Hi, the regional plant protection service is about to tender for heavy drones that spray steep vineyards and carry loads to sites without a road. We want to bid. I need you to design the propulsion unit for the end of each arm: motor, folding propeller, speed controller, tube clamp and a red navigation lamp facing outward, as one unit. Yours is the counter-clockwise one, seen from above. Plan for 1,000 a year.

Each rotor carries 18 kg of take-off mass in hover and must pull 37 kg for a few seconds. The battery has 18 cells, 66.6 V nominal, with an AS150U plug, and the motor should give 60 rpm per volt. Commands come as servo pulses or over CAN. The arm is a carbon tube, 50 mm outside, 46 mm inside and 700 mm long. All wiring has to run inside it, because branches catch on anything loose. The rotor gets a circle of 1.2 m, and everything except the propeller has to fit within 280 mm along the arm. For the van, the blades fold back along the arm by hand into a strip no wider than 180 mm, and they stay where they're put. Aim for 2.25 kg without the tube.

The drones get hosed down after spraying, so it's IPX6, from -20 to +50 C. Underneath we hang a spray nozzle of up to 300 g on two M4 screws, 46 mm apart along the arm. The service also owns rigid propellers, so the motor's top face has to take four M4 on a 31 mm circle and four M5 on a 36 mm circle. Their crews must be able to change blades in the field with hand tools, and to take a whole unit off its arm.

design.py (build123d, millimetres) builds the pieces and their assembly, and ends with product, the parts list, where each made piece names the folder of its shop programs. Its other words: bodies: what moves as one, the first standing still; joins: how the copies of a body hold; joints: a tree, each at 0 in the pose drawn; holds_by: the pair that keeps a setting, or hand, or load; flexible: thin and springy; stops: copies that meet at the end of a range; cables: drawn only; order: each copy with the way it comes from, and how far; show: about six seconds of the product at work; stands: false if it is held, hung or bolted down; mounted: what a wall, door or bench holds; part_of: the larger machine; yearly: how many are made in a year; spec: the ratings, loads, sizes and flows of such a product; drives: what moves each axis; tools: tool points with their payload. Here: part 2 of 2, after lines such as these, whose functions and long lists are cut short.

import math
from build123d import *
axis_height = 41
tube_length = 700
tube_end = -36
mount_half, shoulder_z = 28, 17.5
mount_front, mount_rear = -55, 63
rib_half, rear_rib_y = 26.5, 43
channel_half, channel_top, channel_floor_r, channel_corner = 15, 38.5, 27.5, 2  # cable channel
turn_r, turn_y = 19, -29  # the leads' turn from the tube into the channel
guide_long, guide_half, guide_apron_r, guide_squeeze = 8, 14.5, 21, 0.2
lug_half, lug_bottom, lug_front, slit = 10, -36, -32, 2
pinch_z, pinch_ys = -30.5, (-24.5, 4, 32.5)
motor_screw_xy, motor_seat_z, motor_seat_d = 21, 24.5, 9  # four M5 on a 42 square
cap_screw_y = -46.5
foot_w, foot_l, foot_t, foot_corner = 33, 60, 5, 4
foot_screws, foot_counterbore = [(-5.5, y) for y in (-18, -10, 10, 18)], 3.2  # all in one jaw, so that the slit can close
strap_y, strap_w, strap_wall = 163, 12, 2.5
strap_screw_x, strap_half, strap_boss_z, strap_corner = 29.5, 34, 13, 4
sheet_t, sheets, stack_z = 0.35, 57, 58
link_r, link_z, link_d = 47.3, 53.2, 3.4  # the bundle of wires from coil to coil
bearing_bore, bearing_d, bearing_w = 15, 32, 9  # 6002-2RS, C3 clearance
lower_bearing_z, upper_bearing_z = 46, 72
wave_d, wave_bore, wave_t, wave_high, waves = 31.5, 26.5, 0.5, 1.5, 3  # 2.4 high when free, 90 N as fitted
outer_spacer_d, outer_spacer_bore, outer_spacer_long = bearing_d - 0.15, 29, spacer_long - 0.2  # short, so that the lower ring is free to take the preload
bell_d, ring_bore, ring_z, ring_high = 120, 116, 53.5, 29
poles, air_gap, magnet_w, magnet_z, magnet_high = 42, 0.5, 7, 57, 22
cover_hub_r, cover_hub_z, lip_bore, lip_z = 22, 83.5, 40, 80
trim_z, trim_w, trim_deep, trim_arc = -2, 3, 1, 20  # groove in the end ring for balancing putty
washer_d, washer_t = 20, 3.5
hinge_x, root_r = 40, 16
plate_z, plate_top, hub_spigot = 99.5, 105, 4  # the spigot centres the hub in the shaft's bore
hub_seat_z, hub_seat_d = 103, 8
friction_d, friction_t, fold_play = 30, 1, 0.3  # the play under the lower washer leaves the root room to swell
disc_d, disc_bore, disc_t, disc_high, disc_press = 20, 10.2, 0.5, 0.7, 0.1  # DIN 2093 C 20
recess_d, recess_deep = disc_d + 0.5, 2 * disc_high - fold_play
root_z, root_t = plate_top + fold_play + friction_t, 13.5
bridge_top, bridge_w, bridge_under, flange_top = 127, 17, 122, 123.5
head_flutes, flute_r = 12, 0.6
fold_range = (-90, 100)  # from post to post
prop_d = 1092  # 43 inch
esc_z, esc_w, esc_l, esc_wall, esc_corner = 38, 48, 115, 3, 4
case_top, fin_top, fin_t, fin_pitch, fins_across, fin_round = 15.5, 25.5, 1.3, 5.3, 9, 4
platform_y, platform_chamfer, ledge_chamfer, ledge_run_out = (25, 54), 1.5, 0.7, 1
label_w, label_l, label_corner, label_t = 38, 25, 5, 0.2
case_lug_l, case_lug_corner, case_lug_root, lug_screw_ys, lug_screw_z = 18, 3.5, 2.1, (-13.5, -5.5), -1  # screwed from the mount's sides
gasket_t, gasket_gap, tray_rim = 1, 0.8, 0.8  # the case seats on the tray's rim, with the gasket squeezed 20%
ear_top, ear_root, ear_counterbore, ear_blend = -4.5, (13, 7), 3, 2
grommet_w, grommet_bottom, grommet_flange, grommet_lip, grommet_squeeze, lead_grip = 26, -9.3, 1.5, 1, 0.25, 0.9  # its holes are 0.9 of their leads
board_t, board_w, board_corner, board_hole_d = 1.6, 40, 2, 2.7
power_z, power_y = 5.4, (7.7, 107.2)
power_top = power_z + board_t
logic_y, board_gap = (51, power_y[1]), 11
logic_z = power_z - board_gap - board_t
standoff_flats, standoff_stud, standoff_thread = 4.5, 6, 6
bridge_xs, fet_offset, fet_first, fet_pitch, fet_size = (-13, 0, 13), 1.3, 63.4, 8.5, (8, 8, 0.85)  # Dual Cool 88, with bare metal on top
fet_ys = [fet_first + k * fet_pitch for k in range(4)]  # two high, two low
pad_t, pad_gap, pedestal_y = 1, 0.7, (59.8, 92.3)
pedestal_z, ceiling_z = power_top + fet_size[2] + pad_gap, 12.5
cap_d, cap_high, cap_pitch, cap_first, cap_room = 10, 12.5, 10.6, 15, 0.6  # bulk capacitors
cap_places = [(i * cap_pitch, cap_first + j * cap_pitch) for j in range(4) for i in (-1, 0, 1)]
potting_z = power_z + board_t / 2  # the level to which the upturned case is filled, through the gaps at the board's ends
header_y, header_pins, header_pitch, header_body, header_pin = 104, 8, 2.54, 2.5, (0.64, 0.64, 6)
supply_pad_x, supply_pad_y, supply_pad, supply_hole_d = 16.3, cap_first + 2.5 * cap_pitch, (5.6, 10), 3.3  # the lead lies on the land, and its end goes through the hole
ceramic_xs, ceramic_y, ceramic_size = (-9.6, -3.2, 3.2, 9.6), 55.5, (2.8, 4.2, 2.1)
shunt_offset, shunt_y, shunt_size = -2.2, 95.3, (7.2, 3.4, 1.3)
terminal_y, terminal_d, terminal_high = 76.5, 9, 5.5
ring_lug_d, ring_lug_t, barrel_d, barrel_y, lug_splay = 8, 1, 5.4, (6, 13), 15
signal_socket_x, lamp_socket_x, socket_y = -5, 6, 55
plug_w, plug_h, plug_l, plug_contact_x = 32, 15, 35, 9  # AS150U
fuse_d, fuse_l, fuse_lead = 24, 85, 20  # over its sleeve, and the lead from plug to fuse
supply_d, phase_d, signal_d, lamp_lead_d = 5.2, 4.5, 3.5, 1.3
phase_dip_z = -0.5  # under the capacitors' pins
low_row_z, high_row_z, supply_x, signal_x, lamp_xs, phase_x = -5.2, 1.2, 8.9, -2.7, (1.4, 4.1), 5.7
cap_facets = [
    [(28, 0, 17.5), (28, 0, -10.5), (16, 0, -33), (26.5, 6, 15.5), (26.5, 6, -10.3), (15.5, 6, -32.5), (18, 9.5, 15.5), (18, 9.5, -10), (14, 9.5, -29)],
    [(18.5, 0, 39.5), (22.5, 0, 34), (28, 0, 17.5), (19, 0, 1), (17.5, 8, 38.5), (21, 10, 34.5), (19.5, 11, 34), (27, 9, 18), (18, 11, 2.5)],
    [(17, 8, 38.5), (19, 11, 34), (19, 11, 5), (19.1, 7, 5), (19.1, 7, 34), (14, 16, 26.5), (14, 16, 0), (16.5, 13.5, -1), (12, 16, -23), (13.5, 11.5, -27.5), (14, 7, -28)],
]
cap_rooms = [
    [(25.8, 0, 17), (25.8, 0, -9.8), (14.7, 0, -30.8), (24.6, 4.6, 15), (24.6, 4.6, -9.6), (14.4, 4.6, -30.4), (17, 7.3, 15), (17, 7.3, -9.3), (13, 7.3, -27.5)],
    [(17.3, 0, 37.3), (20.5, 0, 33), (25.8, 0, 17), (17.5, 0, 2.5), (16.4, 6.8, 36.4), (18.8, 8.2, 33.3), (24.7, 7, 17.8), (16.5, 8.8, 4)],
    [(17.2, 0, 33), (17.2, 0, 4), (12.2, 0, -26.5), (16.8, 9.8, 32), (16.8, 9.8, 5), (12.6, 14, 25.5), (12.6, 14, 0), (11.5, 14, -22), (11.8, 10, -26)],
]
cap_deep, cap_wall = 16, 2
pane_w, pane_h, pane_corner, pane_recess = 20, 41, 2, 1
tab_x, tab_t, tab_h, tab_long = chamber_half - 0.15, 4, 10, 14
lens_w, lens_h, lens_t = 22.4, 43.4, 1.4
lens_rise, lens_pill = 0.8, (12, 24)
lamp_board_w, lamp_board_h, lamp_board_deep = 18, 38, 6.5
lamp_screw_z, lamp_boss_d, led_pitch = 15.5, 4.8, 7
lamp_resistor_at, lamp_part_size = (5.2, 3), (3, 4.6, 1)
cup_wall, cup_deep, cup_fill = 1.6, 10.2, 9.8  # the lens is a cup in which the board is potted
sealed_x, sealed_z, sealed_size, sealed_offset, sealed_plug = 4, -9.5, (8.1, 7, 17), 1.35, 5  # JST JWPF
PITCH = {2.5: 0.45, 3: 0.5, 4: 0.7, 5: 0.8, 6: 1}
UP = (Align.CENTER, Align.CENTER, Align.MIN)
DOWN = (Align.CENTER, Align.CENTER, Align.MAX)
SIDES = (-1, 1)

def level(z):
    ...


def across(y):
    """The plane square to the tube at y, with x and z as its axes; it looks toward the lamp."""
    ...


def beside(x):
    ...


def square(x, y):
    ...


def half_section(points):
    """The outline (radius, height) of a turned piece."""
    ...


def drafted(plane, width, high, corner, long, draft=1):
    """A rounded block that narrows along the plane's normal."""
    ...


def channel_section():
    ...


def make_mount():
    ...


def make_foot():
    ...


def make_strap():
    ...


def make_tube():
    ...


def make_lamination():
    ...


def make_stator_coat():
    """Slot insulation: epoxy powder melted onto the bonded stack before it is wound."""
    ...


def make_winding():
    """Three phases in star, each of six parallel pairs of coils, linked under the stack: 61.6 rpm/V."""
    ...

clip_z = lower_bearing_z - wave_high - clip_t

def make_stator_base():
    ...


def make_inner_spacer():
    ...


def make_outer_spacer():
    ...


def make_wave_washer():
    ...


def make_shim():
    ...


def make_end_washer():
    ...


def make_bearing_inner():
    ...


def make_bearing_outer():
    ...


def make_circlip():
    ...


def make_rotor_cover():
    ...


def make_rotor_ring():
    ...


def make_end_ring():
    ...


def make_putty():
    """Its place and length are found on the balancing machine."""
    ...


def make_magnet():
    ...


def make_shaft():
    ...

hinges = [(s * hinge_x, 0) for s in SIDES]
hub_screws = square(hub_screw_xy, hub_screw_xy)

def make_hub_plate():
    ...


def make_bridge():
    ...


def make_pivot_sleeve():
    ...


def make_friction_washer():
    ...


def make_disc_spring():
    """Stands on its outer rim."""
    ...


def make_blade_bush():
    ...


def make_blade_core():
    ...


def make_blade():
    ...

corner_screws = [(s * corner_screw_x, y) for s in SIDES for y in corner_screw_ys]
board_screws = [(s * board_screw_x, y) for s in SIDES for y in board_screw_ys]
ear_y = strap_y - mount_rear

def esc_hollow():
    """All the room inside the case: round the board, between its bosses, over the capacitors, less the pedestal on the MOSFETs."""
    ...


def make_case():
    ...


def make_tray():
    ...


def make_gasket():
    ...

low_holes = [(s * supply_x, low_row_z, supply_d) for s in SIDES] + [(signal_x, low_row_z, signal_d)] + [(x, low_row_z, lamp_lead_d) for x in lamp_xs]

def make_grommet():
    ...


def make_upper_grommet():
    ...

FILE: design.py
def make_lead_guide():
    """Plugs the channel's mouth and grips the leads; its saddle carries them round, clear of the mount's web and the tube's cut end."""
    with BuildPart() as guide:
        with BuildSketch(Plane.YZ):
            with Locations((turn_y, esc_z + low_row_z - turn_r)):
                Circle(turn_r - supply_d / 2)
                Rectangle(turn_r, turn_r, align=(Align.MAX, Align.MIN), mode=Mode.INTERSECT)
        extrude(amount=guide_half, both=True)
        with BuildSketch(across(turn_y)):
            offset(channel_section(), guide_squeeze)
        extrude(amount=-guide_long)
        for r, y in ((guide_apron_r, mount_front), (channel_floor_r - guide_squeeze, tube_end)):
            with BuildSketch(across(turn_y)):
                Circle(r)
            extrude(amount=turn_y - y, mode=Mode.SUBTRACT)
        with BuildSketch(across(turn_y)):
            for x, z, d in low_holes:
                with Locations((x, esc_z + z)):
                    Circle(round(lead_grip * d, 1) / 2)
        extrude(amount=-guide_long, mode=Mode.SUBTRACT)
    return guide.part


def board(width, ys, screws):
    with BuildPart() as pcb:
        with BuildSketch():
            with Locations((0, sum(ys) / 2)):
                RectangleRounded(width, ys[1] - ys[0], board_corner)
            with Locations(screws):
                Circle(board_hole_d / 2, mode=Mode.SUBTRACT)
        extrude(amount=board_t)
    return pcb.part


lamp_screws = [(0, s * lamp_screw_z) for s in SIDES]
fet_places = [(x + side * fet_offset, y) for x in bridge_xs for side, y in zip((-1, -1, 1, 1), fet_ys)]
pad_w, pad_l, pad_y = board_w - 2, fet_ys[-1] - fet_first + fet_size[1] + 1, (fet_first + fet_ys[-1]) / 2


def make_power_board():
    with BuildPart() as pcb:
        add(board(board_w, power_y, board_screws))
        with Locations([(s * supply_pad_x, supply_pad_y) for s in SIDES]):
            Hole(supply_hole_d / 2)
    return pcb.part


def make_logic_board():
    return board(board_w, logic_y, board_screws)


def make_lamp_board():
    return board(lamp_board_w, (-lamp_board_h / 2, lamp_board_h / 2), lamp_screws)


def pad(width, length, thick, corner):
    with BuildPart() as sheet:
        with BuildSketch():
            RectangleRounded(width, length, corner)
        extrude(amount=thick)
    return sheet.part


def make_thermal_pad():
    return pad(pad_w, pad_l, pad_t, 1)


def make_potting():
    """Fills the case from its roof to the power board, and leads the heat of capacitors, shunts and copper into it."""
    with BuildPart() as potting:
        add(esc_hollow())
        Box(esc_w, 2 * esc_l, potting_z, align=UP, mode=Mode.SUBTRACT)
        with Locations((0, 0, power_z)):
            add(board(board_w, power_y, []), mode=Mode.SUBTRACT)
        with Locations([(x, y, power_top) for x, y in cap_places]):
            Cylinder(cap_d / 2, cap_high, align=UP, mode=Mode.SUBTRACT)
        with Locations([(x, y, power_top) for x, y in fet_places]):
            add(make_mosfet(), mode=Mode.SUBTRACT)
        with Locations([(x, ceramic_y, power_top) for x in ceramic_xs]):
            Box(*ceramic_size, align=UP, mode=Mode.SUBTRACT)
        with Locations([(x + shunt_offset, shunt_y, power_top) for x in bridge_xs]):
            Box(*shunt_size, align=UP, mode=Mode.SUBTRACT)
        with Locations((0, pad_y, pedestal_z)):
            Box(pad_w, pad_l, pad_t, align=DOWN, mode=Mode.SUBTRACT)
    return potting.part


def make_label():
    return pad(label_w, label_l, label_t, label_corner)


def make_mosfet():
    with BuildPart() as fet:
        Box(*fet_size, align=UP)
    return fet.part


def make_terminal():
    """Hangs from the board."""
    with BuildPart() as terminal:
        Cylinder(terminal_d / 2, terminal_high, align=DOWN)
        Cylinder(4 / 2, terminal_high, align=DOWN, mode=Mode.SUBTRACT)
    return terminal.part


def make_ring_lug():
    """Its ring lies under z = 0; the lead leaves toward -y."""
    with BuildPart() as lug:
        with BuildSketch():
            Circle(ring_lug_d / 2)
            Rectangle(barrel_d - 1, barrel_y[0] + 1, align=(Align.CENTER, Align.MAX))
            Circle(4.3 / 2, mode=Mode.SUBTRACT)
        extrude(amount=-ring_lug_t)
        with BuildSketch(across(-barrel_y[0])):
            with Locations((0, barrel_d / 2 - ring_lug_t - 0.1)):
                Circle(barrel_d / 2)
        extrude(amount=barrel_y[1] - barrel_y[0])
    return lug.part


def make_standoff():
    """Its stud points up through the power board into the case."""
    with BuildPart() as standoff:
        with BuildSketch():
            RegularPolygon(standoff_flats / 2, 6, major_radius=False)
        extrude(amount=-board_gap)
        Cylinder(2.5 / 2, standoff_stud, align=UP)
        with Locations((0, 0, -board_gap)):
            Cylinder(2.5 / 2, standoff_thread, align=UP, mode=Mode.SUBTRACT)
    return standoff.part


def make_capacitor():
    with BuildPart() as can:
        Cylinder(cap_d / 2, cap_high, align=UP)
        fillet(can.edges().group_by(Axis.Z)[-1], 0.6)
    return can.part


def make_header():
    with BuildPart() as header:
        Box(header_pins * header_pitch, 2 * header_pitch, header_body, align=UP)
        with GridLocations(header_pitch, header_pitch, header_pins, 2):
            Box(*header_pin, align=DOWN)
    return header.part


def make_board_socket():
    with BuildPart() as socket:
        Box(header_pins * header_pitch, 2 * header_pitch, board_gap - header_body, align=DOWN)
        with GridLocations(header_pitch, header_pitch, header_pins, 2):
            Box(*header_pin, align=DOWN, mode=Mode.SUBTRACT)
    return socket.part


def gh_connector(ways):
    """JST GH side-entry socket with its keyed plug in it; the lead leaves toward -y."""
    with BuildPart() as connector:
        Box(1.25 * ways + 3.25, 4.05, 4.25, align=UP)
        with Locations((0, -3, 0.6)):
            Box(1.25 * ways + 1.25, 3, 3, align=UP)
    return connector.part


def make_supply_plug():
    with BuildPart() as plug:
        with BuildSketch(across(0)) as face:
            Rectangle(plug_w, plug_h, align=(Align.CENTER, Align.MIN))
            chamfer(face.vertices().group_by(Axis.X)[-1], 4)
        extrude(amount=-plug_l)
        with Locations([across(plug_l) * Pos(s * plug_contact_x, plug_h / 2) for s in SIDES]):
            Cylinder(7 / 2, plug_l, mode=Mode.SUBTRACT)
    return plug.part


def make_supply_fuse():
    """With the lugs of both leads bolted on, under one sealing sleeve."""
    with BuildPart() as fuse:
        Cylinder(fuse_d / 2, fuse_l, align=UP)
    return fuse.part


def make_signal_plug():
    with BuildPart() as plug:
        Box(13, 15, 4, align=(Align.CENTER, Align.MIN, Align.MIN))
        with Locations((4, 8, 4)):
            Box(1.5, 12, 1, align=UP)
    return plug.part


# ---------------------------------------------------------------- Lamp
tab_screw_y = cap_screw_y - mount_front


def faceted(points):
    return ConvexPolyhedron([(s * x, -deep, z) for x, deep, z in points for s in SIDES], mode=Mode.PRIVATE)


def make_cap(drilled=True):
    with BuildPart() as cap:
        for points in cap_facets:
            add(faceted(points))
        for points in cap_rooms:
            add(faceted(points), mode=Mode.SUBTRACT)
        add(drafted(across(-cap_deep).reverse(), pane_w + 0.2, pane_h + 0.2, pane_corner, cap_wall + 0.5, 2), mode=Mode.SUBTRACT)
        # Tabs that reach into the mount
        for s in SIDES:
            foot = Plane((s * (tab_x - tab_t / 2 + 0.05), -6.2, 0), x_dir=(1, 0, 0), z_dir=(0, 1, 0))
            add(drafted(foot, tab_t + 0.1, tab_h, 1, tab_long + 6.2, 0.6))
        if drilled:
            with Locations(beside(0) * Pos(tab_screw_y, 0)):
                Cylinder(4 / 2, 2 * mount_half, mode=Mode.SUBTRACT)
    return cap.part


def cup_room():
    """Inside the lens's cup; it widens toward the rim."""
    less = 2 * cup_wall - 2 * cup_deep * math.tan(math.radians(1))
    return drafted(level(-lens_t - cup_deep), lens_w - less, lens_h - less, 1, cup_deep)


def make_lens():
    """Lies with its flange's front on z = 0 and shines toward +z."""
    boss_long = cap_deep - cap_wall - lamp_board_deep
    with BuildPart() as lens:
        with BuildSketch():
            RectangleRounded(lens_w, lens_h, pane_corner)
        extrude(amount=-lens_t)
        add(drafted(level(-lens_t).reverse(), lens_w, lens_h, pane_corner, cup_deep))
        add(cup_room(), mode=Mode.SUBTRACT)
        with BuildSketch():
            RectangleRounded(pane_w - 0.3, pane_h - 0.3, pane_corner)
        extrude(amount=cap_wall - pane_recess)
        with BuildSketch(level(cap_wall - pane_recess)):
            SlotOverall(*lens_pill[::-1], rotation=90)
        extrude(amount=lens_rise, taper=50)
        with Locations(lamp_screws):
            Cone(lamp_boss_d / 2 - 0.15, lamp_boss_d / 2, boss_long, align=DOWN)
        with Locations([(x, y, -lens_t) for x, y in lamp_screws]):
            Cone(0.95, 0.88, boss_long - lens_t, align=DOWN, mode=Mode.SUBTRACT)
    return lens.part


def make_sealed_connector():
    """JST JWPF header with its sealed, keyed plug in it; it hangs from the board at its pins."""
    with BuildPart() as connector:
        with Locations((-sealed_offset, 0)):
            Box(*sealed_size, align=DOWN)
            Box(sealed_size[0] - 2, sealed_size[1] - 1, sealed_size[2] + sealed_plug, align=DOWN)
    return connector.part


def make_clear_potting():
    """Fills the lens's cup over the board, its screws and the foot of its connector."""
    back = lamp_board_deep - board_t - cap_deep + cap_wall
    with BuildPart() as potting:
        add(cup_room())
        with Locations((0, 0, -lens_t - cup_fill)):
            Box(lens_w, lens_h, cup_deep, align=DOWN, mode=Mode.SUBTRACT)
        with Locations((0, 0, back)):
            add(board(lamp_board_w, (-lamp_board_h / 2, lamp_board_h / 2), []), mode=Mode.SUBTRACT)
            with Locations((sealed_x, sealed_z)):
                add(make_sealed_connector(), mode=Mode.SUBTRACT)
            with Locations([(x, y, board_t) for x, y in (lamp_resistor_at, (0, -led_pitch), (0, 0), (0, led_pitch))]):
                Box(*lamp_part_size, align=UP, mode=Mode.SUBTRACT)
            with Locations(lamp_screws):
                Cylinder(2.1, 1.8, align=DOWN, mode=Mode.SUBTRACT)
                Cylinder(lamp_boss_d / 2, -back, align=UP, mode=Mode.SUBTRACT)
    return potting.part


# ---------------------------------------------------------------- Standard screws
def screw(size, length, head, key=0, key_deep=0):
    """head: its outline (radius, height) from the bearing face up."""
    r, tip = size / 2, 0.12 * size
    with BuildPart() as part:
        revolve(half_section([(0, -length), (r - tip, -length), (r, tip - length), (r, 0), *head, (0, head[-1][1])]), Axis.Z)
        with BuildSketch(level(head[-1][1])):
            RegularPolygon(key / 2, 6, major_radius=False)
        extrude(amount=-key_deep, mode=Mode.SUBTRACT)
    return part.part


def cap_screw(size, length):
    d, key = {2.5: (4.5, 2), 3: (5.5, 2.5), 4: (7, 3), 5: (8.5, 4), 6: (10, 5)}[size]
    return screw(size, length, [(d / 2, 0), (d / 2, 0.9 * size), (0.45 * d, size)], key, 0.55 * size)


def make_pivot_screw():
    with BuildPart() as part:
        add(cap_screw(6, 12))
        with PolarLocations(5 + flute_r / 2, head_flutes):
            Cylinder(flute_r, 6, align=UP, mode=Mode.SUBTRACT)
    return part.part


def button_screw(size, length):
    d, key = {2.5: (4.7, 1.5), 3: (5.7, 2), 4: (7.6, 2.5), 6: (10.5, 4)}[size]
    high = 0.55 * size
    return screw(size, length, [(d / 2, 0), (d / 2, 0.15 * high), (0.45 * d, 0.45 * high), (0.35 * d, 0.78 * high), (0.23 * d, high)], key, 0.6 * high)


def make_tapping_screw():
    with BuildPart() as part:
        revolve(half_section([(0, -6.5), (0.2, -6.5), (1.1, -4.75), (1.1, 0), (2.1, 0), (2.1, 1), (1.4, 1.8), (0, 1.8)]), Axis.Z)
        with BuildSketch(level(1.8)):
            Rectangle(2.2, 0.5)
            Rectangle(0.5, 2.2)
        extrude(amount=-1, mode=Mode.SUBTRACT)
    return part.part


def make_insert():
    with BuildPart() as insert:
        Cylinder(4 / 2, 4, align=DOWN)
        Cylinder(3 / 2, 4, align=DOWN, mode=Mode.SUBTRACT)
    return insert.part


def at(x=0, y=0, z=0, turn=(0, 0, 0)):
    return Location((x, y, axis_height + z), turn)


def in_esc(x=0, y=0, z=0, turn=(0, 0, 0)):
    return at(x, mount_rear + y, esc_z + z, turn)


def in_lamp(deep, x=0, z=0, turn=(90, 0, 0)):
    return at(x, mount_front - deep, z, turn)


def on_terminal(k, x=0, y=0, z=0):
    """A place by the lug of phase k (-1, 0, 1); the outer lugs point inward."""
    return in_esc(bridge_xs[k + 1], terminal_y, power_z - terminal_high, (0, 0, -k * lug_splay)) * Pos(x, y, z)


FLIP, PHASES = (180, 0, 0), (-1, 0, 1)
plug_y = tube_end + tube_length + 90
supply_plug_y = plug_y + fuse_l + fuse_lead

if __name__ == "__main__":
    lamination, magnet, blade, blade_core = make_lamination(), make_magnet(), make_blade(), make_blade_core()
    inner_ring, outer_ring, sleeve, friction_washer = make_bearing_inner(), make_bearing_outer(), make_pivot_sleeve(), make_friction_washer()
    mosfet, capacitor, board_spacer, insert, lamp_screw = make_mosfet(), make_capacitor(), make_standoff(), make_insert(), make_tapping_screw()
    disc_spring, blade_bush, putty, terminal, ring_lug = make_disc_spring(), make_blade_bush(), make_putty(), make_terminal(), make_ring_lug()
    pivot_screw, hub_screw, motor_screw, pinch_screw = make_pivot_screw(), cap_screw(4, 14), cap_screw(5, 30), cap_screw(4, 20)
    foot_screw, strap_screw, case_screw = cap_screw(3, 8), cap_screw(3, 12), cap_screw(2.5, 20)
    lug_screw, side_screw, stack_screw, terminal_screw = button_screw(4, 12), button_screw(3, 8), button_screw(2.5, 6), button_screw(4, 6)
    assembly = Compound(children=[
        at() * make_mount(),  # Clamp mount-1
        at(0, tube_end, 0, (-90, 0, 0)) * make_tube(),  # Arm tube-1
        *[at(lug_half, y, pinch_z, (0, 90, 0)) * pinch_screw for y in pinch_ys],  # Pinch screw
        at(z=lug_bottom - foot_t) * make_foot(),  # Foot plate-1
        *[at(x, y, lug_bottom - foot_t + foot_counterbore, FLIP) * foot_screw for x, y in foot_screws],  # Foot screw
        at(y=strap_y) * make_strap(),  # Rear strap-1
        *[in_esc(s * strap_screw_x, ear_y, ear_top - ear_counterbore) * strap_screw for s in SIDES],  # Strap screw
        at() * make_stator_base(),  # Stator base-1
        *[at(x, y, motor_seat_z, FLIP) * motor_screw for x, y in square(motor_screw_xy, motor_screw_xy)],  # Motor screw
        *[at(z=stack_z + k * sheet_t) * lamination for k in range(sheets)],  # Stator lamination
        at(z=stack_z) * make_stator_coat(),  # Stator coat-1
        at() * make_winding(),  # Stator winding-1
        *[at(z=z) * outer_ring for z in (lower_bearing_z, upper_bearing_z)],  # Bearing outer ring
        *[at(z=z) * inner_ring for z in (lower_bearing_z, upper_bearing_z)],  # Bearing inner ring
        at(z=upper_bearing_z - outer_spacer_long) * make_outer_spacer(),  # Outer spacer-1
        at(z=lower_bearing_z + bearing_w) * make_inner_spacer(),  # Inner spacer-1
        at(z=lower_bearing_z - wave_high) * make_wave_washer(),  # Wave washer-1
        at(z=clip_z) * make_circlip(),  # Circlip-1
        at() * make_shaft(),  # Shaft-1
        at(z=upper_bearing_z + bearing_w) * make_shim(),  # Shim-1
        at(z=lower_bearing_z - washer_t) * make_end_washer(),  # End washer-1
        at(0, 0, lower_bearing_z - washer_t, FLIP) * button_screw(6, 12),  # End screw-1
        at() * make_rotor_cover(),  # Rotor cover-1
        at(z=ring_z) * make_rotor_ring(),  # Rotor ring-1
        at(z=ring_z) * make_end_ring(),  # End ring-1
        *[at(0, 0, magnet_z, (0, 0, k * 360 / poles)) * magnet for k in range(poles)],  # Magnet
        at(z=ring_z + trim_z) * putty,  # Balancing putty-1
        at(trim_deep, 0, lip_z, (0, 0, 180 - trim_arc / 2)) * putty,  # Balancing putty-2
        at() * make_hub_plate(),  # Hub plate-1
        *[at(x, y, hub_seat_z) * hub_screw for x, y in hub_screws],  # Hub screw
        *[at(x, y, plate_z) * sleeve for x, y in hinges],  # Pivot sleeve
        *[at(x, y, plate_top - recess_deep + k * 2 * (disc_high + disc_press), (k * 180, 0, 0)) * disc_spring for k in (0, 1) for x, y in hinges],  # Disc spring
        *[at(x, y, z) * friction_washer for z in (root_z - friction_t, root_z + root_t) for x, y in hinges],  # Friction washer
        at(-hinge_x, 0, root_z, (0, 0, 180)) * blade,  # Blade-1
        at(hinge_x, 0, root_z) * blade,  # Blade-2
        at(-hinge_x, 0, root_z, (0, 0, 180)) * blade_core,  # Blade core-1
        at(hinge_x, 0, root_z) * blade_core,  # Blade core-2
        *[at(x, y, root_z) * blade_bush for x, y in hinges],  # Blade bush
        at() * make_bridge(),  # Hub bridge-1
        *[at(x, y, bridge_top) * pivot_screw for x, y in hinges],  # Pivot screw
        in_esc() * make_case(),  # Controller case-1
        in_esc() * make_tray(),  # Controller tray-1
        in_esc(z=-gasket_gap) * make_gasket(),  # Gasket-1
        in_esc() * make_grommet(),  # Grommet-1
        in_esc() * make_upper_grommet(),  # Upper grommet-1
        at() * make_lead_guide(),  # Lead guide-1
        in_esc(0, sum(platform_y) / 2, fin_top) * make_label(),  # Label-1
        *[in_esc(x, y, case_top) * case_screw for x, y in corner_screws],  # Case screw
        *[in_esc(s * rib_half, y, lug_screw_z, (0, s * 90, 0)) * lug_screw for s in SIDES for y in lug_screw_ys],  # Lug screw
        in_esc(z=power_z) * make_power_board(),  # Power board-1
        *[in_esc(x, y, power_top) * mosfet for x, y in fet_places],  # MOSFET
        *[in_esc(x, y, power_top) * capacitor for x, y in cap_places],  # Bulk capacitor
        *[in_esc(x, terminal_y, power_z) * terminal for x in bridge_xs],  # Phase terminal
        *[on_terminal(k) * ring_lug for k in PHASES],  # Phase lug
        *[on_terminal(k, z=-ring_lug_t) * Rot(*FLIP) * terminal_screw for k in PHASES],  # Terminal screw
        in_esc(0, pad_y, pedestal_z - pad_t) * make_thermal_pad(),  # Thermal pad-1
        in_esc() * make_potting(),  # Potting-1
        in_esc(z=logic_z) * make_logic_board(),  # Logic board-1
        in_esc(0, header_y, power_z - header_body) * make_header(),  # Board header-1
        in_esc(0, header_y, power_z - header_body) * make_board_socket(),  # Board socket-1
        in_esc(signal_socket_x, socket_y, logic_z + board_t) * gh_connector(5),  # Signal connector-1
        in_esc(lamp_socket_x, socket_y, logic_z + board_t) * gh_connector(2),  # Lamp connector-1
        *[in_esc(x, y, power_z) * board_spacer for x, y in board_screws],  # Board spacer
        *[in_esc(x, y, logic_z, FLIP) * stack_screw for x, y in board_screws],  # Stack screw
        at(y=mount_front) * make_cap(),  # Lamp cap-1
        *[at(s * tab_x, cap_screw_y, 0, (0, s * 90, 0)) * insert for s in SIDES],  # Cap insert
        *[at(s * mount_half, cap_screw_y, 0, (0, s * 90, 0)) * side_screw for s in SIDES],  # Cap screw
        in_lamp(cap_deep - cap_wall) * make_lens(),  # Lens-1
        in_lamp(lamp_board_deep - board_t) * make_lamp_board(),  # Lamp board-1
        in_lamp(lamp_board_deep - board_t, sealed_x, sealed_z) * make_sealed_connector(),  # Sealed connector-1
        in_lamp(cap_deep - cap_wall) * make_clear_potting(),  # Clear potting-1
        *[in_lamp(lamp_board_deep - board_t, x, z, (-90, 0, 0)) * lamp_screw for x, z in lamp_screws],  # Lamp screw
        Location((0, supply_plug_y, 0)) * make_supply_plug(),  # Supply plug-1
        Location((plug_contact_x, plug_y, fuse_d / 2), (-90, 0, 0)) * make_supply_fuse(),  # Supply fuse-1
        Location((-plug_w, plug_y, 0)) * make_signal_plug(),  # Signal plug-1
    ])


def copies(name, count):
    return [f"{name}-{k + 1}" for k in range(count)]


def point(x, y, z):
    return [x, y, axis_height + z]


def esc_point(x, y, z):
    return point(x, mount_rear + y, esc_z + z)


def made(folder, material, finish, **more):
    return {"folder": folder, "material": material, "finish": finish, **more}


def cable(d, colour, *way):
    return {"d": d, "finish": f"{colour} rubber", "through": [["frame", p, list(heading)] for p, heading in way]}


INBOARD, OUTBOARD, RISING, FALLING = (0, 1, 0), (0, -1, 0), (0, 0, 1), (0, 0, -1)


def round_the_guide(x):
    """Out of the tube, round in the mount's chamber, and back along the channel through the grommet."""
    low, high = esc_z + low_row_z - 2 * turn_r, esc_z + low_row_z
    return [(point(x, turn_y, low), OUTBOARD), (point(x, turn_y - turn_r, low + turn_r), RISING), (point(x, turn_y, high), INBOARD), (esc_point(x, esc_wall + 1, low_row_z), INBOARD)]


def from_airframe(x, plug_x, plug_z, *over):
    return [([plug_x, plug_y, plug_z], OUTBOARD), *over, (point(x, tube_end + tube_length, -14), OUTBOARD), (point(x, mount_rear, -14), OUTBOARD), *round_the_guide(x)]


def into_lug(k):
    barrel = on_terminal(k, 0, -barrel_y[1], barrel_d / 2 - ring_lug_t)
    return list(barrel.position), list(barrel.y_axis.direction)


def put(names, way=None, travel=60, **more):
    return {"put": [names] if isinstance(names, str) else names, **({"from": list(way), "travel": travel} if way else {}), **more}


ALU, BLACK, SCREW_BLACK = "aluminium 6061-T6", "#1d1e20 anodised", "#232325 stainless steel"
socket_z = logic_z + board_t + 2.1
laminations, magnets = copies("Stator lamination", sheets), copies("Magnet", poles)
mosfets, capacitors = copies("MOSFET", len(fet_places)), copies("Bulk capacitor", len(cap_places))
lamp_plug_y = mount_front - lamp_board_deep + board_t + sealed_size[2] + sealed_plug

product = {
    "name": "XP12S drone propulsion unit, 60 KV, counter-clockwise",
    "yearly": 1000,
    "pieces": {
        "Clamp mount": made("clamp_mount", ALU, BLACK),
        "Foot plate": made("foot_plate", ALU, BLACK),
        "Rear strap": made("rear_strap", ALU, BLACK),
        "Stator base": made("stator_base", ALU, BLACK),
        "Stator lamination": made("stator_lamination", "electrical steel M270-35A", "phosphated steel"),
        "Outer spacer": made("outer_spacer", ALU, "aluminium"),
        "Inner spacer": made("inner_spacer", "stainless steel 303", "stainless steel"),
        "Shaft": made("shaft", "stainless steel 420", "stainless steel"),
        "Shim": made("shim", "stainless steel 303", "stainless steel"),
        "End washer": made("end_washer", "stainless steel 303", "stainless steel"),
        "Rotor cover": made("rotor_cover", ALU, "#26272a anodised"),
        "Rotor ring": made("rotor_ring", "mild steel S235", "#222325 paint"),
        "End ring": made("end_ring", ALU, "#26272a anodised"),
        "Hub plate": made("hub_plate", ALU, "#26272a anodised"),
        "Hub bridge": made("hub_bridge", ALU, "#303134 anodised"),
        "Pivot sleeve": made("pivot_sleeve", "stainless steel 420", "stainless steel"),
        "Friction washer": made("friction_washer", "acetal (POM)", "black plastic"),
        "Blade": made("blade", "PA6-GF30", "#3a3b3e plastic"),
        "Blade core": made("blade_core", "PA6-GF30", "#3a3b3e plastic"),
        "Blade bush": made("blade_bush", "phosphor bronze", "bronze"),
        "Controller case": made("controller_case", ALU, "#2a2b2e anodised"),
        "Controller tray": made("controller_tray", ALU, "#222325 anodised"),
        "Gasket": made("gasket", "silicone", "black rubber"),
        "Grommet": made("grommet", "silicone", "black rubber"),
        "Upper grommet": made("upper_grommet", "silicone", "black rubber"),
        "Lead guide": made("lead_guide", "silicone", "black rubber"),
        "Thermal pad": made("thermal_pad", "silicone", "grey rubber"),
        "Label": made("label", "PET", "#e9e42c plastic"),
        "Power board": made("power_board", "FR4", "green plastic"),
        "Logic board": made("logic_board", "FR4", "green plastic"),
        "Lamp board": made("lamp_board", "FR4", "white plastic"),
        "Lamp cap": made("lamp_cap", "PC-ABS", "#dc4048 plastic"),
        "Lens": made("lens", "PC", "clear"),
        "Arm tube": {"bought": "woven carbon fibre tube 50 x 46 x 700", "material": "carbon fibre", "finish": "#1f2022 plastic", "grams": 327},
        "Stator coat": {"bought": "epoxy resin powder for slot insulation, class H", "material": "epoxy resin", "finish": "#2f6b5a plastic", "grams": 6},
        "Stator winding": {"bought": "enamelled copper wire 0.8, three-phase winding of 36 x 20 turns, dipped in class H varnish", "material": "copper", "finish": "copper", "grams": 210},
        "Magnet": {"bought": "arc magnet N42SH 22 x 7 x 2.5", "material": "neodymium", "finish": "nickel", "grams": 2.85},
        "Balancing putty": {"bought": "epoxy balancing putty", "material": "epoxy", "finish": "#3b5c9a plastic", "grams": 0.12},
        "Bearing outer ring": {"bought": "BEARING 6002"},
        "Bearing inner ring": {"bought": "BEARING 6002"},
        "Wave washer": {"bought": "bearing preload wave washer 31.5 x 26.5 x 0.5, 2.4 high when free", "material": "stainless spring steel 301", "finish": "stainless steel", "grams": 0.9, "flexible": True},
        "Circlip": {"bought": "internal circlip DIN 472 32 x 1.2", "material": "stainless spring steel 301", "finish": "stainless steel", "grams": 2.2, "flexible": True},
        "Disc spring": {"bought": "disc spring DIN 2093 C 20, 20 x 10.2 x 0.5", "material": "stainless spring steel 301", "finish": "stainless steel", "grams": 0.9, "flexible": True},
        "MOSFET": {"bought": "MOSFET FDMT800120DC 120 V 129 A, Dual Cool 8 x 8, 2.4 W", "material": "epoxy", "finish": "black plastic", "grams": 0.25},
        "Bulk capacitor": {"bought": "polymer aluminium capacitor 82 uF 100 V, 3 A ripple, 10 x 12.5", "material": "aluminium", "finish": "#20283c plastic", "grams": 1.6},
        "Phase terminal": {"bought": "surface-mount screw terminal M4, 70 A", "material": "brass", "finish": "tin", "grams": 2.4,
                           "threads": [{"male": False, "d": 4, "pitch": PITCH[4], "from": [0, 0, -terminal_high], "to": [0, 0, 0]}]},
        "Phase lug": {"bought": "sleeved crimp ring lug M4, 12 AWG", "material": "copper", "finish": "tin", "grams": 1.2},
        "Board header": {"bought": "pin header 2 x 8, 2.54 pitch", "material": "PBT-GF30", "finish": "black plastic", "grams": 0.9},
        "Board socket": {"bought": "pin socket 2 x 8, 2.54 pitch, 8.5 high", "material": "PBT-GF30", "finish": "black plastic", "grams": 1.2},
        "Potting": {"bought": "thermally conductive silicone potting, 3 W/mK", "material": "silicone", "finish": "grey rubber", "grams": 35},
        "Clear potting": {"bought": "clear polyurethane potting for lamps", "material": "polyurethane", "finish": "clear", "grams": 6},
        "Signal connector": {"bought": "JST GH 5-way socket with keyed plug", "material": "PA6", "finish": "white plastic", "grams": 0.4},
        "Lamp connector": {"bought": "JST GH 2-way socket with keyed plug", "material": "PA6", "finish": "white plastic", "grams": 0.2},
        "Sealed connector": {"bought": "JST JWPF 2-way waterproof header with keyed plug, IPX7", "material": "PBT-GF30", "finish": "white plastic", "grams": 1.2},
        "Supply plug": {"bought": "AS150U keyed anti-spark battery plug 66.6 V, 70 A, 140 A peak", "material": "PA6", "finish": "black plastic", "grams": 18},
        "Supply fuse": {"bought": "class T fuse 80 A, 125 V DC, with two bolted lugs and a sealing sleeve", "material": "epoxy", "finish": "black plastic", "grams": 60},
        "Signal plug": {"bought": "keyed 5-way signal plug, 2.54 pitch", "material": "PA6", "finish": "black plastic", "grams": 1},
        "Board spacer": {"bought": "male-female hexagon standoff M2.5 x 11", "material": "brass", "finish": "nickel", "grams": 1.6,
                         "threads": [{"male": True, "d": 2.5, "pitch": PITCH[2.5], "from": [0, 0, 0], "to": [0, 0, standoff_stud]},
                                     {"male": False, "d": 2.5, "pitch": PITCH[2.5], "from": [0, 0, -board_gap], "to": [0, 0, standoff_thread - board_gap]}]},
        "Cap insert": {"bought": "INSERT M3x4"},
        "Pivot screw": {"bought": "ISO4762 M6x12", "finish": "stainless steel"},
        "Hub screw": {"bought": "ISO4762 M4x14", "finish": "stainless steel"},
        "End screw": {"bought": "ISO7380 M6x12", "finish": "stainless steel"},
        "Motor screw": {"bought": "ISO4762 M5x30", "finish": SCREW_BLACK},
        "Pinch screw": {"bought": "ISO4762 M4x20", "finish": SCREW_BLACK},
        "Foot screw": {"bought": "ISO4762 M3x8", "finish": "stainless steel"},
        "Strap screw": {"bought": "ISO4762 M3x12", "finish": "stainless steel"},
        "Case screw": {"bought": "ISO4762 M2.5x20", "finish": "stainless steel"},
        "Lug screw": {"bought": "ISO7380 M4x12", "finish": SCREW_BLACK},
        "Cap screw": {"bought": "ISO7380 M3x8", "finish": "stainless steel"},
        "Stack screw": {"bought": "ISO7380 M2.5x6", "finish": "stainless steel"},
        "Terminal screw": {"bought": "ISO7380 M4x6", "finish": "stainless steel"},
        "Lamp screw": {"bought": "TAPPING 2.2x6.5", "finish": "stainless steel"},
    },
    "bodies": {
        "frame": ["Clamp mount-1"],
        "rotor": ["Rotor cover-1", "Rotor ring-1", "End ring-1", *magnets, "Shaft-1", "Shim-1", "Inner spacer-1", *copies("Bearing inner ring", 2), "End washer-1", "End screw-1",
                  "Hub plate-1", "Hub bridge-1", *copies("Hub screw", 4), *copies("Pivot sleeve", 2), *copies("Pivot screw", 2), *copies("Friction washer", 4), *copies("Disc spring", 4),
                  *copies("Balancing putty", 2)],
        "near blade": ["Blade-1", "Blade core-1", "Blade bush-1"],
        "far blade": ["Blade-2", "Blade core-2", "Blade bush-2"],
    },

    # Screws in tapped metal are set with thread locker; none goes near the moulded caps
    "joins": [
        ["Arm tube-1", "Clamp mount-1", "clamp"], ["Arm tube-1", "Rear strap-1", "clamp"],
        *[[name, "Stator base-1", "glue"] for name in laminations],
        *[[lower, upper, "glue"] for lower, upper in zip(laminations, laminations[1:])],  # bonding varnish, baked under a press
        ["Stator coat-1", laminations[-1], "glue"], ["Stator winding-1", "Stator coat-1", "tie"],
        *[[name, "Stator base-1", "glue"] for name in [*copies("Bearing outer ring", 2), "Outer spacer-1"]],
        *[[name, "Shaft-1", "press"] for name in copies("Bearing inner ring", 2)],
        ["Shaft-1", "Rotor cover-1", "press"], ["Rotor ring-1", "Rotor cover-1", "glue"], ["End ring-1", "Rotor ring-1", "glue"],
        *[[name, "Rotor ring-1", "glue"] for name in magnets],
        ["Shim-1", "Rotor cover-1", "glue"], ["Balancing putty-1", "End ring-1", "glue"], ["Balancing putty-2", "Rotor cover-1", "glue"],
        *[[name, "Hub plate-1", "press"] for name in copies("Pivot sleeve", 2)],
        *[[f"{outer}-{k}", f"{inner}-{k}", "overmould"] for outer, inner in (("Blade", "Blade core"), ("Blade", "Blade bush"), ("Blade core", "Blade bush")) for k in (1, 2)],
        *[[name, "Power board-1", "solder"] for name in [*mosfets, *capacitors, *copies("Phase terminal", 3), "Board header-1"]],
        *[[name, "Logic board-1", "solder"] for name in ("Board socket-1", "Signal connector-1", "Lamp connector-1")],
        ["Sealed connector-1", "Lamp board-1", "solder"], ["Clear potting-1", "Lens-1", "glue"],
        ["Label-1", "Controller case-1", "glue"], ["Lens-1", "Lamp cap-1", "glue"],
        ["Thermal pad-1", "Controller case-1", "glue"], ["Potting-1", "Power board-1", "glue"],  # both cling by their own tack
        *[[name, "Lamp cap-1", "press"] for name in copies("Cap insert", 2)],  # knurled, and melted in with a hot tip
    ],
    "joints": [
        {"name": "rotor", "type": "hinge", "on": "frame", "moves": "rotor", "at": point(0, 0, upper_bearing_z), "axis": [0, 0, 1]},
        {"name": "near fold", "type": "hinge", "on": "rotor", "moves": "near blade", "at": point(-hinge_x, 0, root_z + root_t / 2), "axis": [0, 0, 1], "range": list(fold_range), "holds_by": ["Friction washer-1", "Blade-1"]},
        {"name": "far fold", "type": "hinge", "on": "rotor", "moves": "far blade", "at": point(hinge_x, 0, root_z + root_t / 2), "axis": [0, 0, 1], "range": list(fold_range), "holds_by": ["Friction washer-2", "Blade-2"]},
    ],
    "stops": [{"joint": joint, "at": end, "between": [name, "Hub plate-1"]} for joint, name in (("near fold", "Blade-1"), ("far fold", "Blade-2")) for end in fold_range],
    # With the iron's saturation: 9 N m at 48 A rms, 17 N m at 95 A, 19 N m at 108 A
    # The propeller asks 8 N m at 2400 rpm for 18 kg, and 16.3 N m at 3400 rpm for 37 kg
    "drives": [{"joint": "rotor", "by": [laminations[sheets // 2], "Rotor ring-1"], "rated": 9, "peak": 19, "speed": 20400, "brake": False}],
    "tools": [{"on": "Hub plate-1", "at": point(0, 0, plate_top), "payload_kg": 18}],  # the take-off mass that this rotor lifts: it pulls up on the hub
    # Rails
    #   VBAT  18-cell battery by the anti-spark plug and two 10 AWG leads: 66.6 V (75.6 V full), 37 A, 120 A for seconds
    #         The battery and its protection belong to the airframe; an 80 A fuse guards the positive lead, and the unit limits its current by the shunts
    #         A 78 V suppressor and 984 uF lie across it: the twelve potted cans take 30 A of ripple in hover, 2.5 A each
    #   12 V  LM5164 on the power board, 0.3 A: gate drivers, lamp, logic board
    #   5 V   AMS1117 on the logic board, 0.1 A: the CAN transceiver, which makes its own isolated supply
    #   3.3 V AMS1117 on the logic board, 0.1 A: processor, current amplifiers
    # Motor: three half bridges of paired 120 V MOSFETs with UCC27211A drivers; three 12 AWG phase leads, lugs on screw terminals: 48 A, 108 A for seconds
    #        The MOSFETs lose 29 W in hover and 136 W at the peak, through the pad into the fins: 75 C on a 40 C day, 128 C after 30 s
    # Sensors: three shunts, bus divider and thermistor on the power board, by the board header; no encoder, no brake
    # Lamp: 12 V, 50 mA, switched on the logic board behind 110 ohm, so that a short takes 0.11 A; a red and a black lead
    # Command and stop: pulse (optocoupler) or CAN (isolated, crystal clock), each with its own return, on the five-core signal cable; without a signal all gates are off
    "cables": [
        cable(supply_d, "red", ([plug_contact_x, supply_plug_y, plug_h / 2], OUTBOARD), ([plug_contact_x, plug_y + fuse_l, fuse_d / 2], OUTBOARD)),  # from plug to fuse
        *[cable(supply_d, colour, *start, *from_airframe(s * supply_x, s * plug_contact_x, z),
                *[(esc_point(s * supply_pad_x, y, power_z - supply_d / 2), INBOARD) for y in (supply_pad_y - supply_pad[1], supply_pad_y)])          for s, colour, z, start in ((1, "red", fuse_d / 2, []), (-1, "black", plug_h / 2, [([-plug_contact_x, supply_plug_y, plug_h / 2], OUTBOARD)]))],
        cable(signal_d, "grey", *from_airframe(signal_x, -plug_w, 2, (point(-supply_x, tube_end + tube_length + 30, -12), (0.4, -0.9, 0.1))),
              (esc_point(signal_x, 30, low_row_z), INBOARD), (esc_point(signal_socket_x, socket_y - 4.5, socket_z), INBOARD)),
        *[cable(phase_d, colour, (point(k * 8.4, link_r - abs(k) * 0.7, link_z), FALLING), (esc_point(k * phase_x, 0, high_row_z), INBOARD), (esc_point(k * phase_x, 18, phase_dip_z), INBOARD),
                (esc_point(k * phase_x, 38, phase_dip_z), INBOARD), into_lug(k)) for k, colour in zip(PHASES, ("blue", "yellow", "orange"))],
        # The lamp's leads have a loop in the tube's mouth, so that the lamp is plugged in before it is screwed on
        *[cable(lamp_lead_d, colour, (point(sealed_x, lamp_plug_y, sealed_z + s), INBOARD), (point(x, turn_y + 9, -15), INBOARD), (point(x, turn_y + 14, -10), RISING),
                *round_the_guide(x), (esc_point(x, 30, low_row_z), INBOARD), (esc_point(lamp_socket_x + 0.7 * s, socket_y - 4.5, socket_z), INBOARD)) for s, x, colour in zip(SIDES, lamp_xs, ("black", "red"))],
    ],
    "order": [
        {"group": "stator", "steps": [put(laminations[0]), *[put(name, RISING, 10) for name in laminations[1:]], put("Stator coat-1", in_place="poured"), put("Stator winding-1", in_place="wound")]},
        # The bell is balanced in two planes to G6.3
        {"group": "bell", "steps": [
            put("Rotor cover-1"), put("Shaft-1", RISING), put("Rotor ring-1", FALLING), put(magnets, FALLING), put("End ring-1", FALLING), put("Shim-1", FALLING),
            put(copies("Balancing putty", 2), in_place="poured")]},
        {"group": "motor", "steps": [
            put("Stator base-1"), put(["Bearing outer ring-2", "Bearing inner ring-2"], FALLING), put("Outer spacer-1", FALLING), put("Inner spacer-1", FALLING),
            put(["Bearing outer ring-1", "Bearing inner ring-1"], FALLING), put("Wave washer-1", FALLING, 20), put("Circlip-1", FALLING, 20), put("@stator", RISING), put("@bell", RISING, 70),
            put("End washer-1", FALLING, 20), put("End screw-1", FALLING, 30)]},
        {"group": "logic", "steps": [put("Logic board-1"), put(["Board socket-1", "Signal connector-1", "Lamp connector-1"], RISING, 20)]},
        {"group": "power stage", "steps": [put("Power board-1"), put([*mosfets, *capacitors], RISING, 20), put(["Board header-1", *copies("Phase terminal", 3)], FALLING, 20)]},
        {"group": "power module", "steps": [
            put("Controller case-1"), put("Thermal pad-1", FALLING, 30), put("@power stage", FALLING, 40), put(copies("Board spacer", 4), FALLING, 30), put("Potting-1", in_place="poured"),
            put("Upper grommet-1", FALLING, 30), put("Label-1", RISING, 10)]},
        {"group": "lamp board", "steps": [put("Lamp board-1"), put("Sealed connector-1", INBOARD, 20)]},
        {"group": "lamp", "steps": [
            put("Lamp cap-1"), put("Cap insert-1", (-1, 0, 0), 15), put("Cap insert-2", (1, 0, 0), 15), put("Lens-1", INBOARD, 40), put("@lamp board", INBOARD, 40), put(copies("Lamp screw", 2), INBOARD, 40),
            put("Clear potting-1", in_place="poured")]},
        {"group": "hub", "steps": [put("Hub plate-1"), put(copies("Pivot sleeve", 2), FALLING, 40), put(copies("Disc spring", 4)[:2], RISING, 30), put(copies("Disc spring", 4)[2:], RISING, 30)]},
        # The core is moulded over the bush, and the blade over the hot core; blades are paired to 20 g mm of moment, by dressing the heavier tip
        *[{"group": f"blade {k}", "steps": [put(f"Blade bush-{k}"), put(f"Blade core-{k}", RISING, 20), put(f"Blade-{k}", RISING, 20)]} for k in (1, 2)],
        put("Clamp mount-1"), put("@power module", RISING), put(copies("Lug screw", 4)[:2], (-1, 0, 0), 20), put(copies("Lug screw", 4)[2:], (1, 0, 0), 20),
        # The motor's leads drop through the deck's notch into the open controller. All other leads go through grommet and guide before they get their plugs
        put("@motor", RISING), put(copies("Motor screw", 4), FALLING, 100), put(copies("Phase lug", 3), FALLING, 30), put(copies("Terminal screw", 3), FALLING, 30),
        put("@logic", FALLING, 30), put(copies("Stack screw", 4), FALLING, 30), put("Grommet-1", FALLING, 30), put("Gasket-1", FALLING, 30), put("Controller tray-1", FALLING, 30),
        put(copies("Case screw", 4), RISING, 40), put("Lead guide-1", OUTBOARD, 40),
        put("@lamp", OUTBOARD, 40), put("Cap screw-1", (-1, 0, 0), 20), put("Cap screw-2", (1, 0, 0), 20),
        put("Arm tube-1", INBOARD, 230), put(copies("Pinch screw", 3), (1, 0, 0), 40), put("Rear strap-1", FALLING), put(copies("Strap screw", 2), RISING, 50),
        put("Foot plate-1", FALLING, 20), put(copies("Foot screw", 4), FALLING, 20), put("Supply fuse-1", INBOARD, 40), put(["Supply plug-1", "Signal plug-1"], INBOARD, 40),
        put("@hub", RISING, 30), put(copies("Hub screw", 4), RISING, 40), put(copies("Friction washer", 4)[:2], RISING, 30),
        put("@blade 1", RISING, 40), put("@blade 2", RISING, 40), put(copies("Friction washer", 4)[2:], RISING, 20), put("Hub bridge-1", RISING, 20), put(copies("Pivot screw", 2), RISING, 30),
    ],
    "show": [
        {"move": {"near fold": -85, "far fold": 85}, "seconds": 1.2},
        {"light": True, "seconds": 0.4},
        {"move": {"near fold": 0, "far fold": 0}, "seconds": 1.2},
        {"move": {"rotor": 360}, "seconds": 1.4},
        {"move": {"rotor": 1800}, "seconds": 2.4, "steady": True},
    ],
    "stands": False,
    "mounted": ["Arm tube-1"],
    "part_of": "heavy multirotor",
    "spec": {
        "grams": 2250 + 327,
        "size": [prop_d, None, None],
        "volts": 66.6,
        "ip": 6,  # IPX6: the bell is open, its winding varnished; the lamp is potted, and its cap drains at the bottom
        "loads": [{"on": "Hub plate-1", "newtons": 365, "way": [0, 0, 1], "at": point(0, 0, plate_top)},
                  {"on": "Blade-2", "newtons": 4800, "way": [1, 0, 0], "at": point(hinge_x + 180, -4, root_z + 9)},  # one blade's pull at 3400 rpm
                  {"on": "Blade-2", "newtons": 183, "way": [0, 0, 1], "at": point(hinge_x + 70, -4, root_z + 9)}],  # its thrust, on the lever that the pull leaves it
        "mates": [["Rotor cover-1", "PCD 36"], ["Rotor cover-1", "PCD 31"]],
    },
}
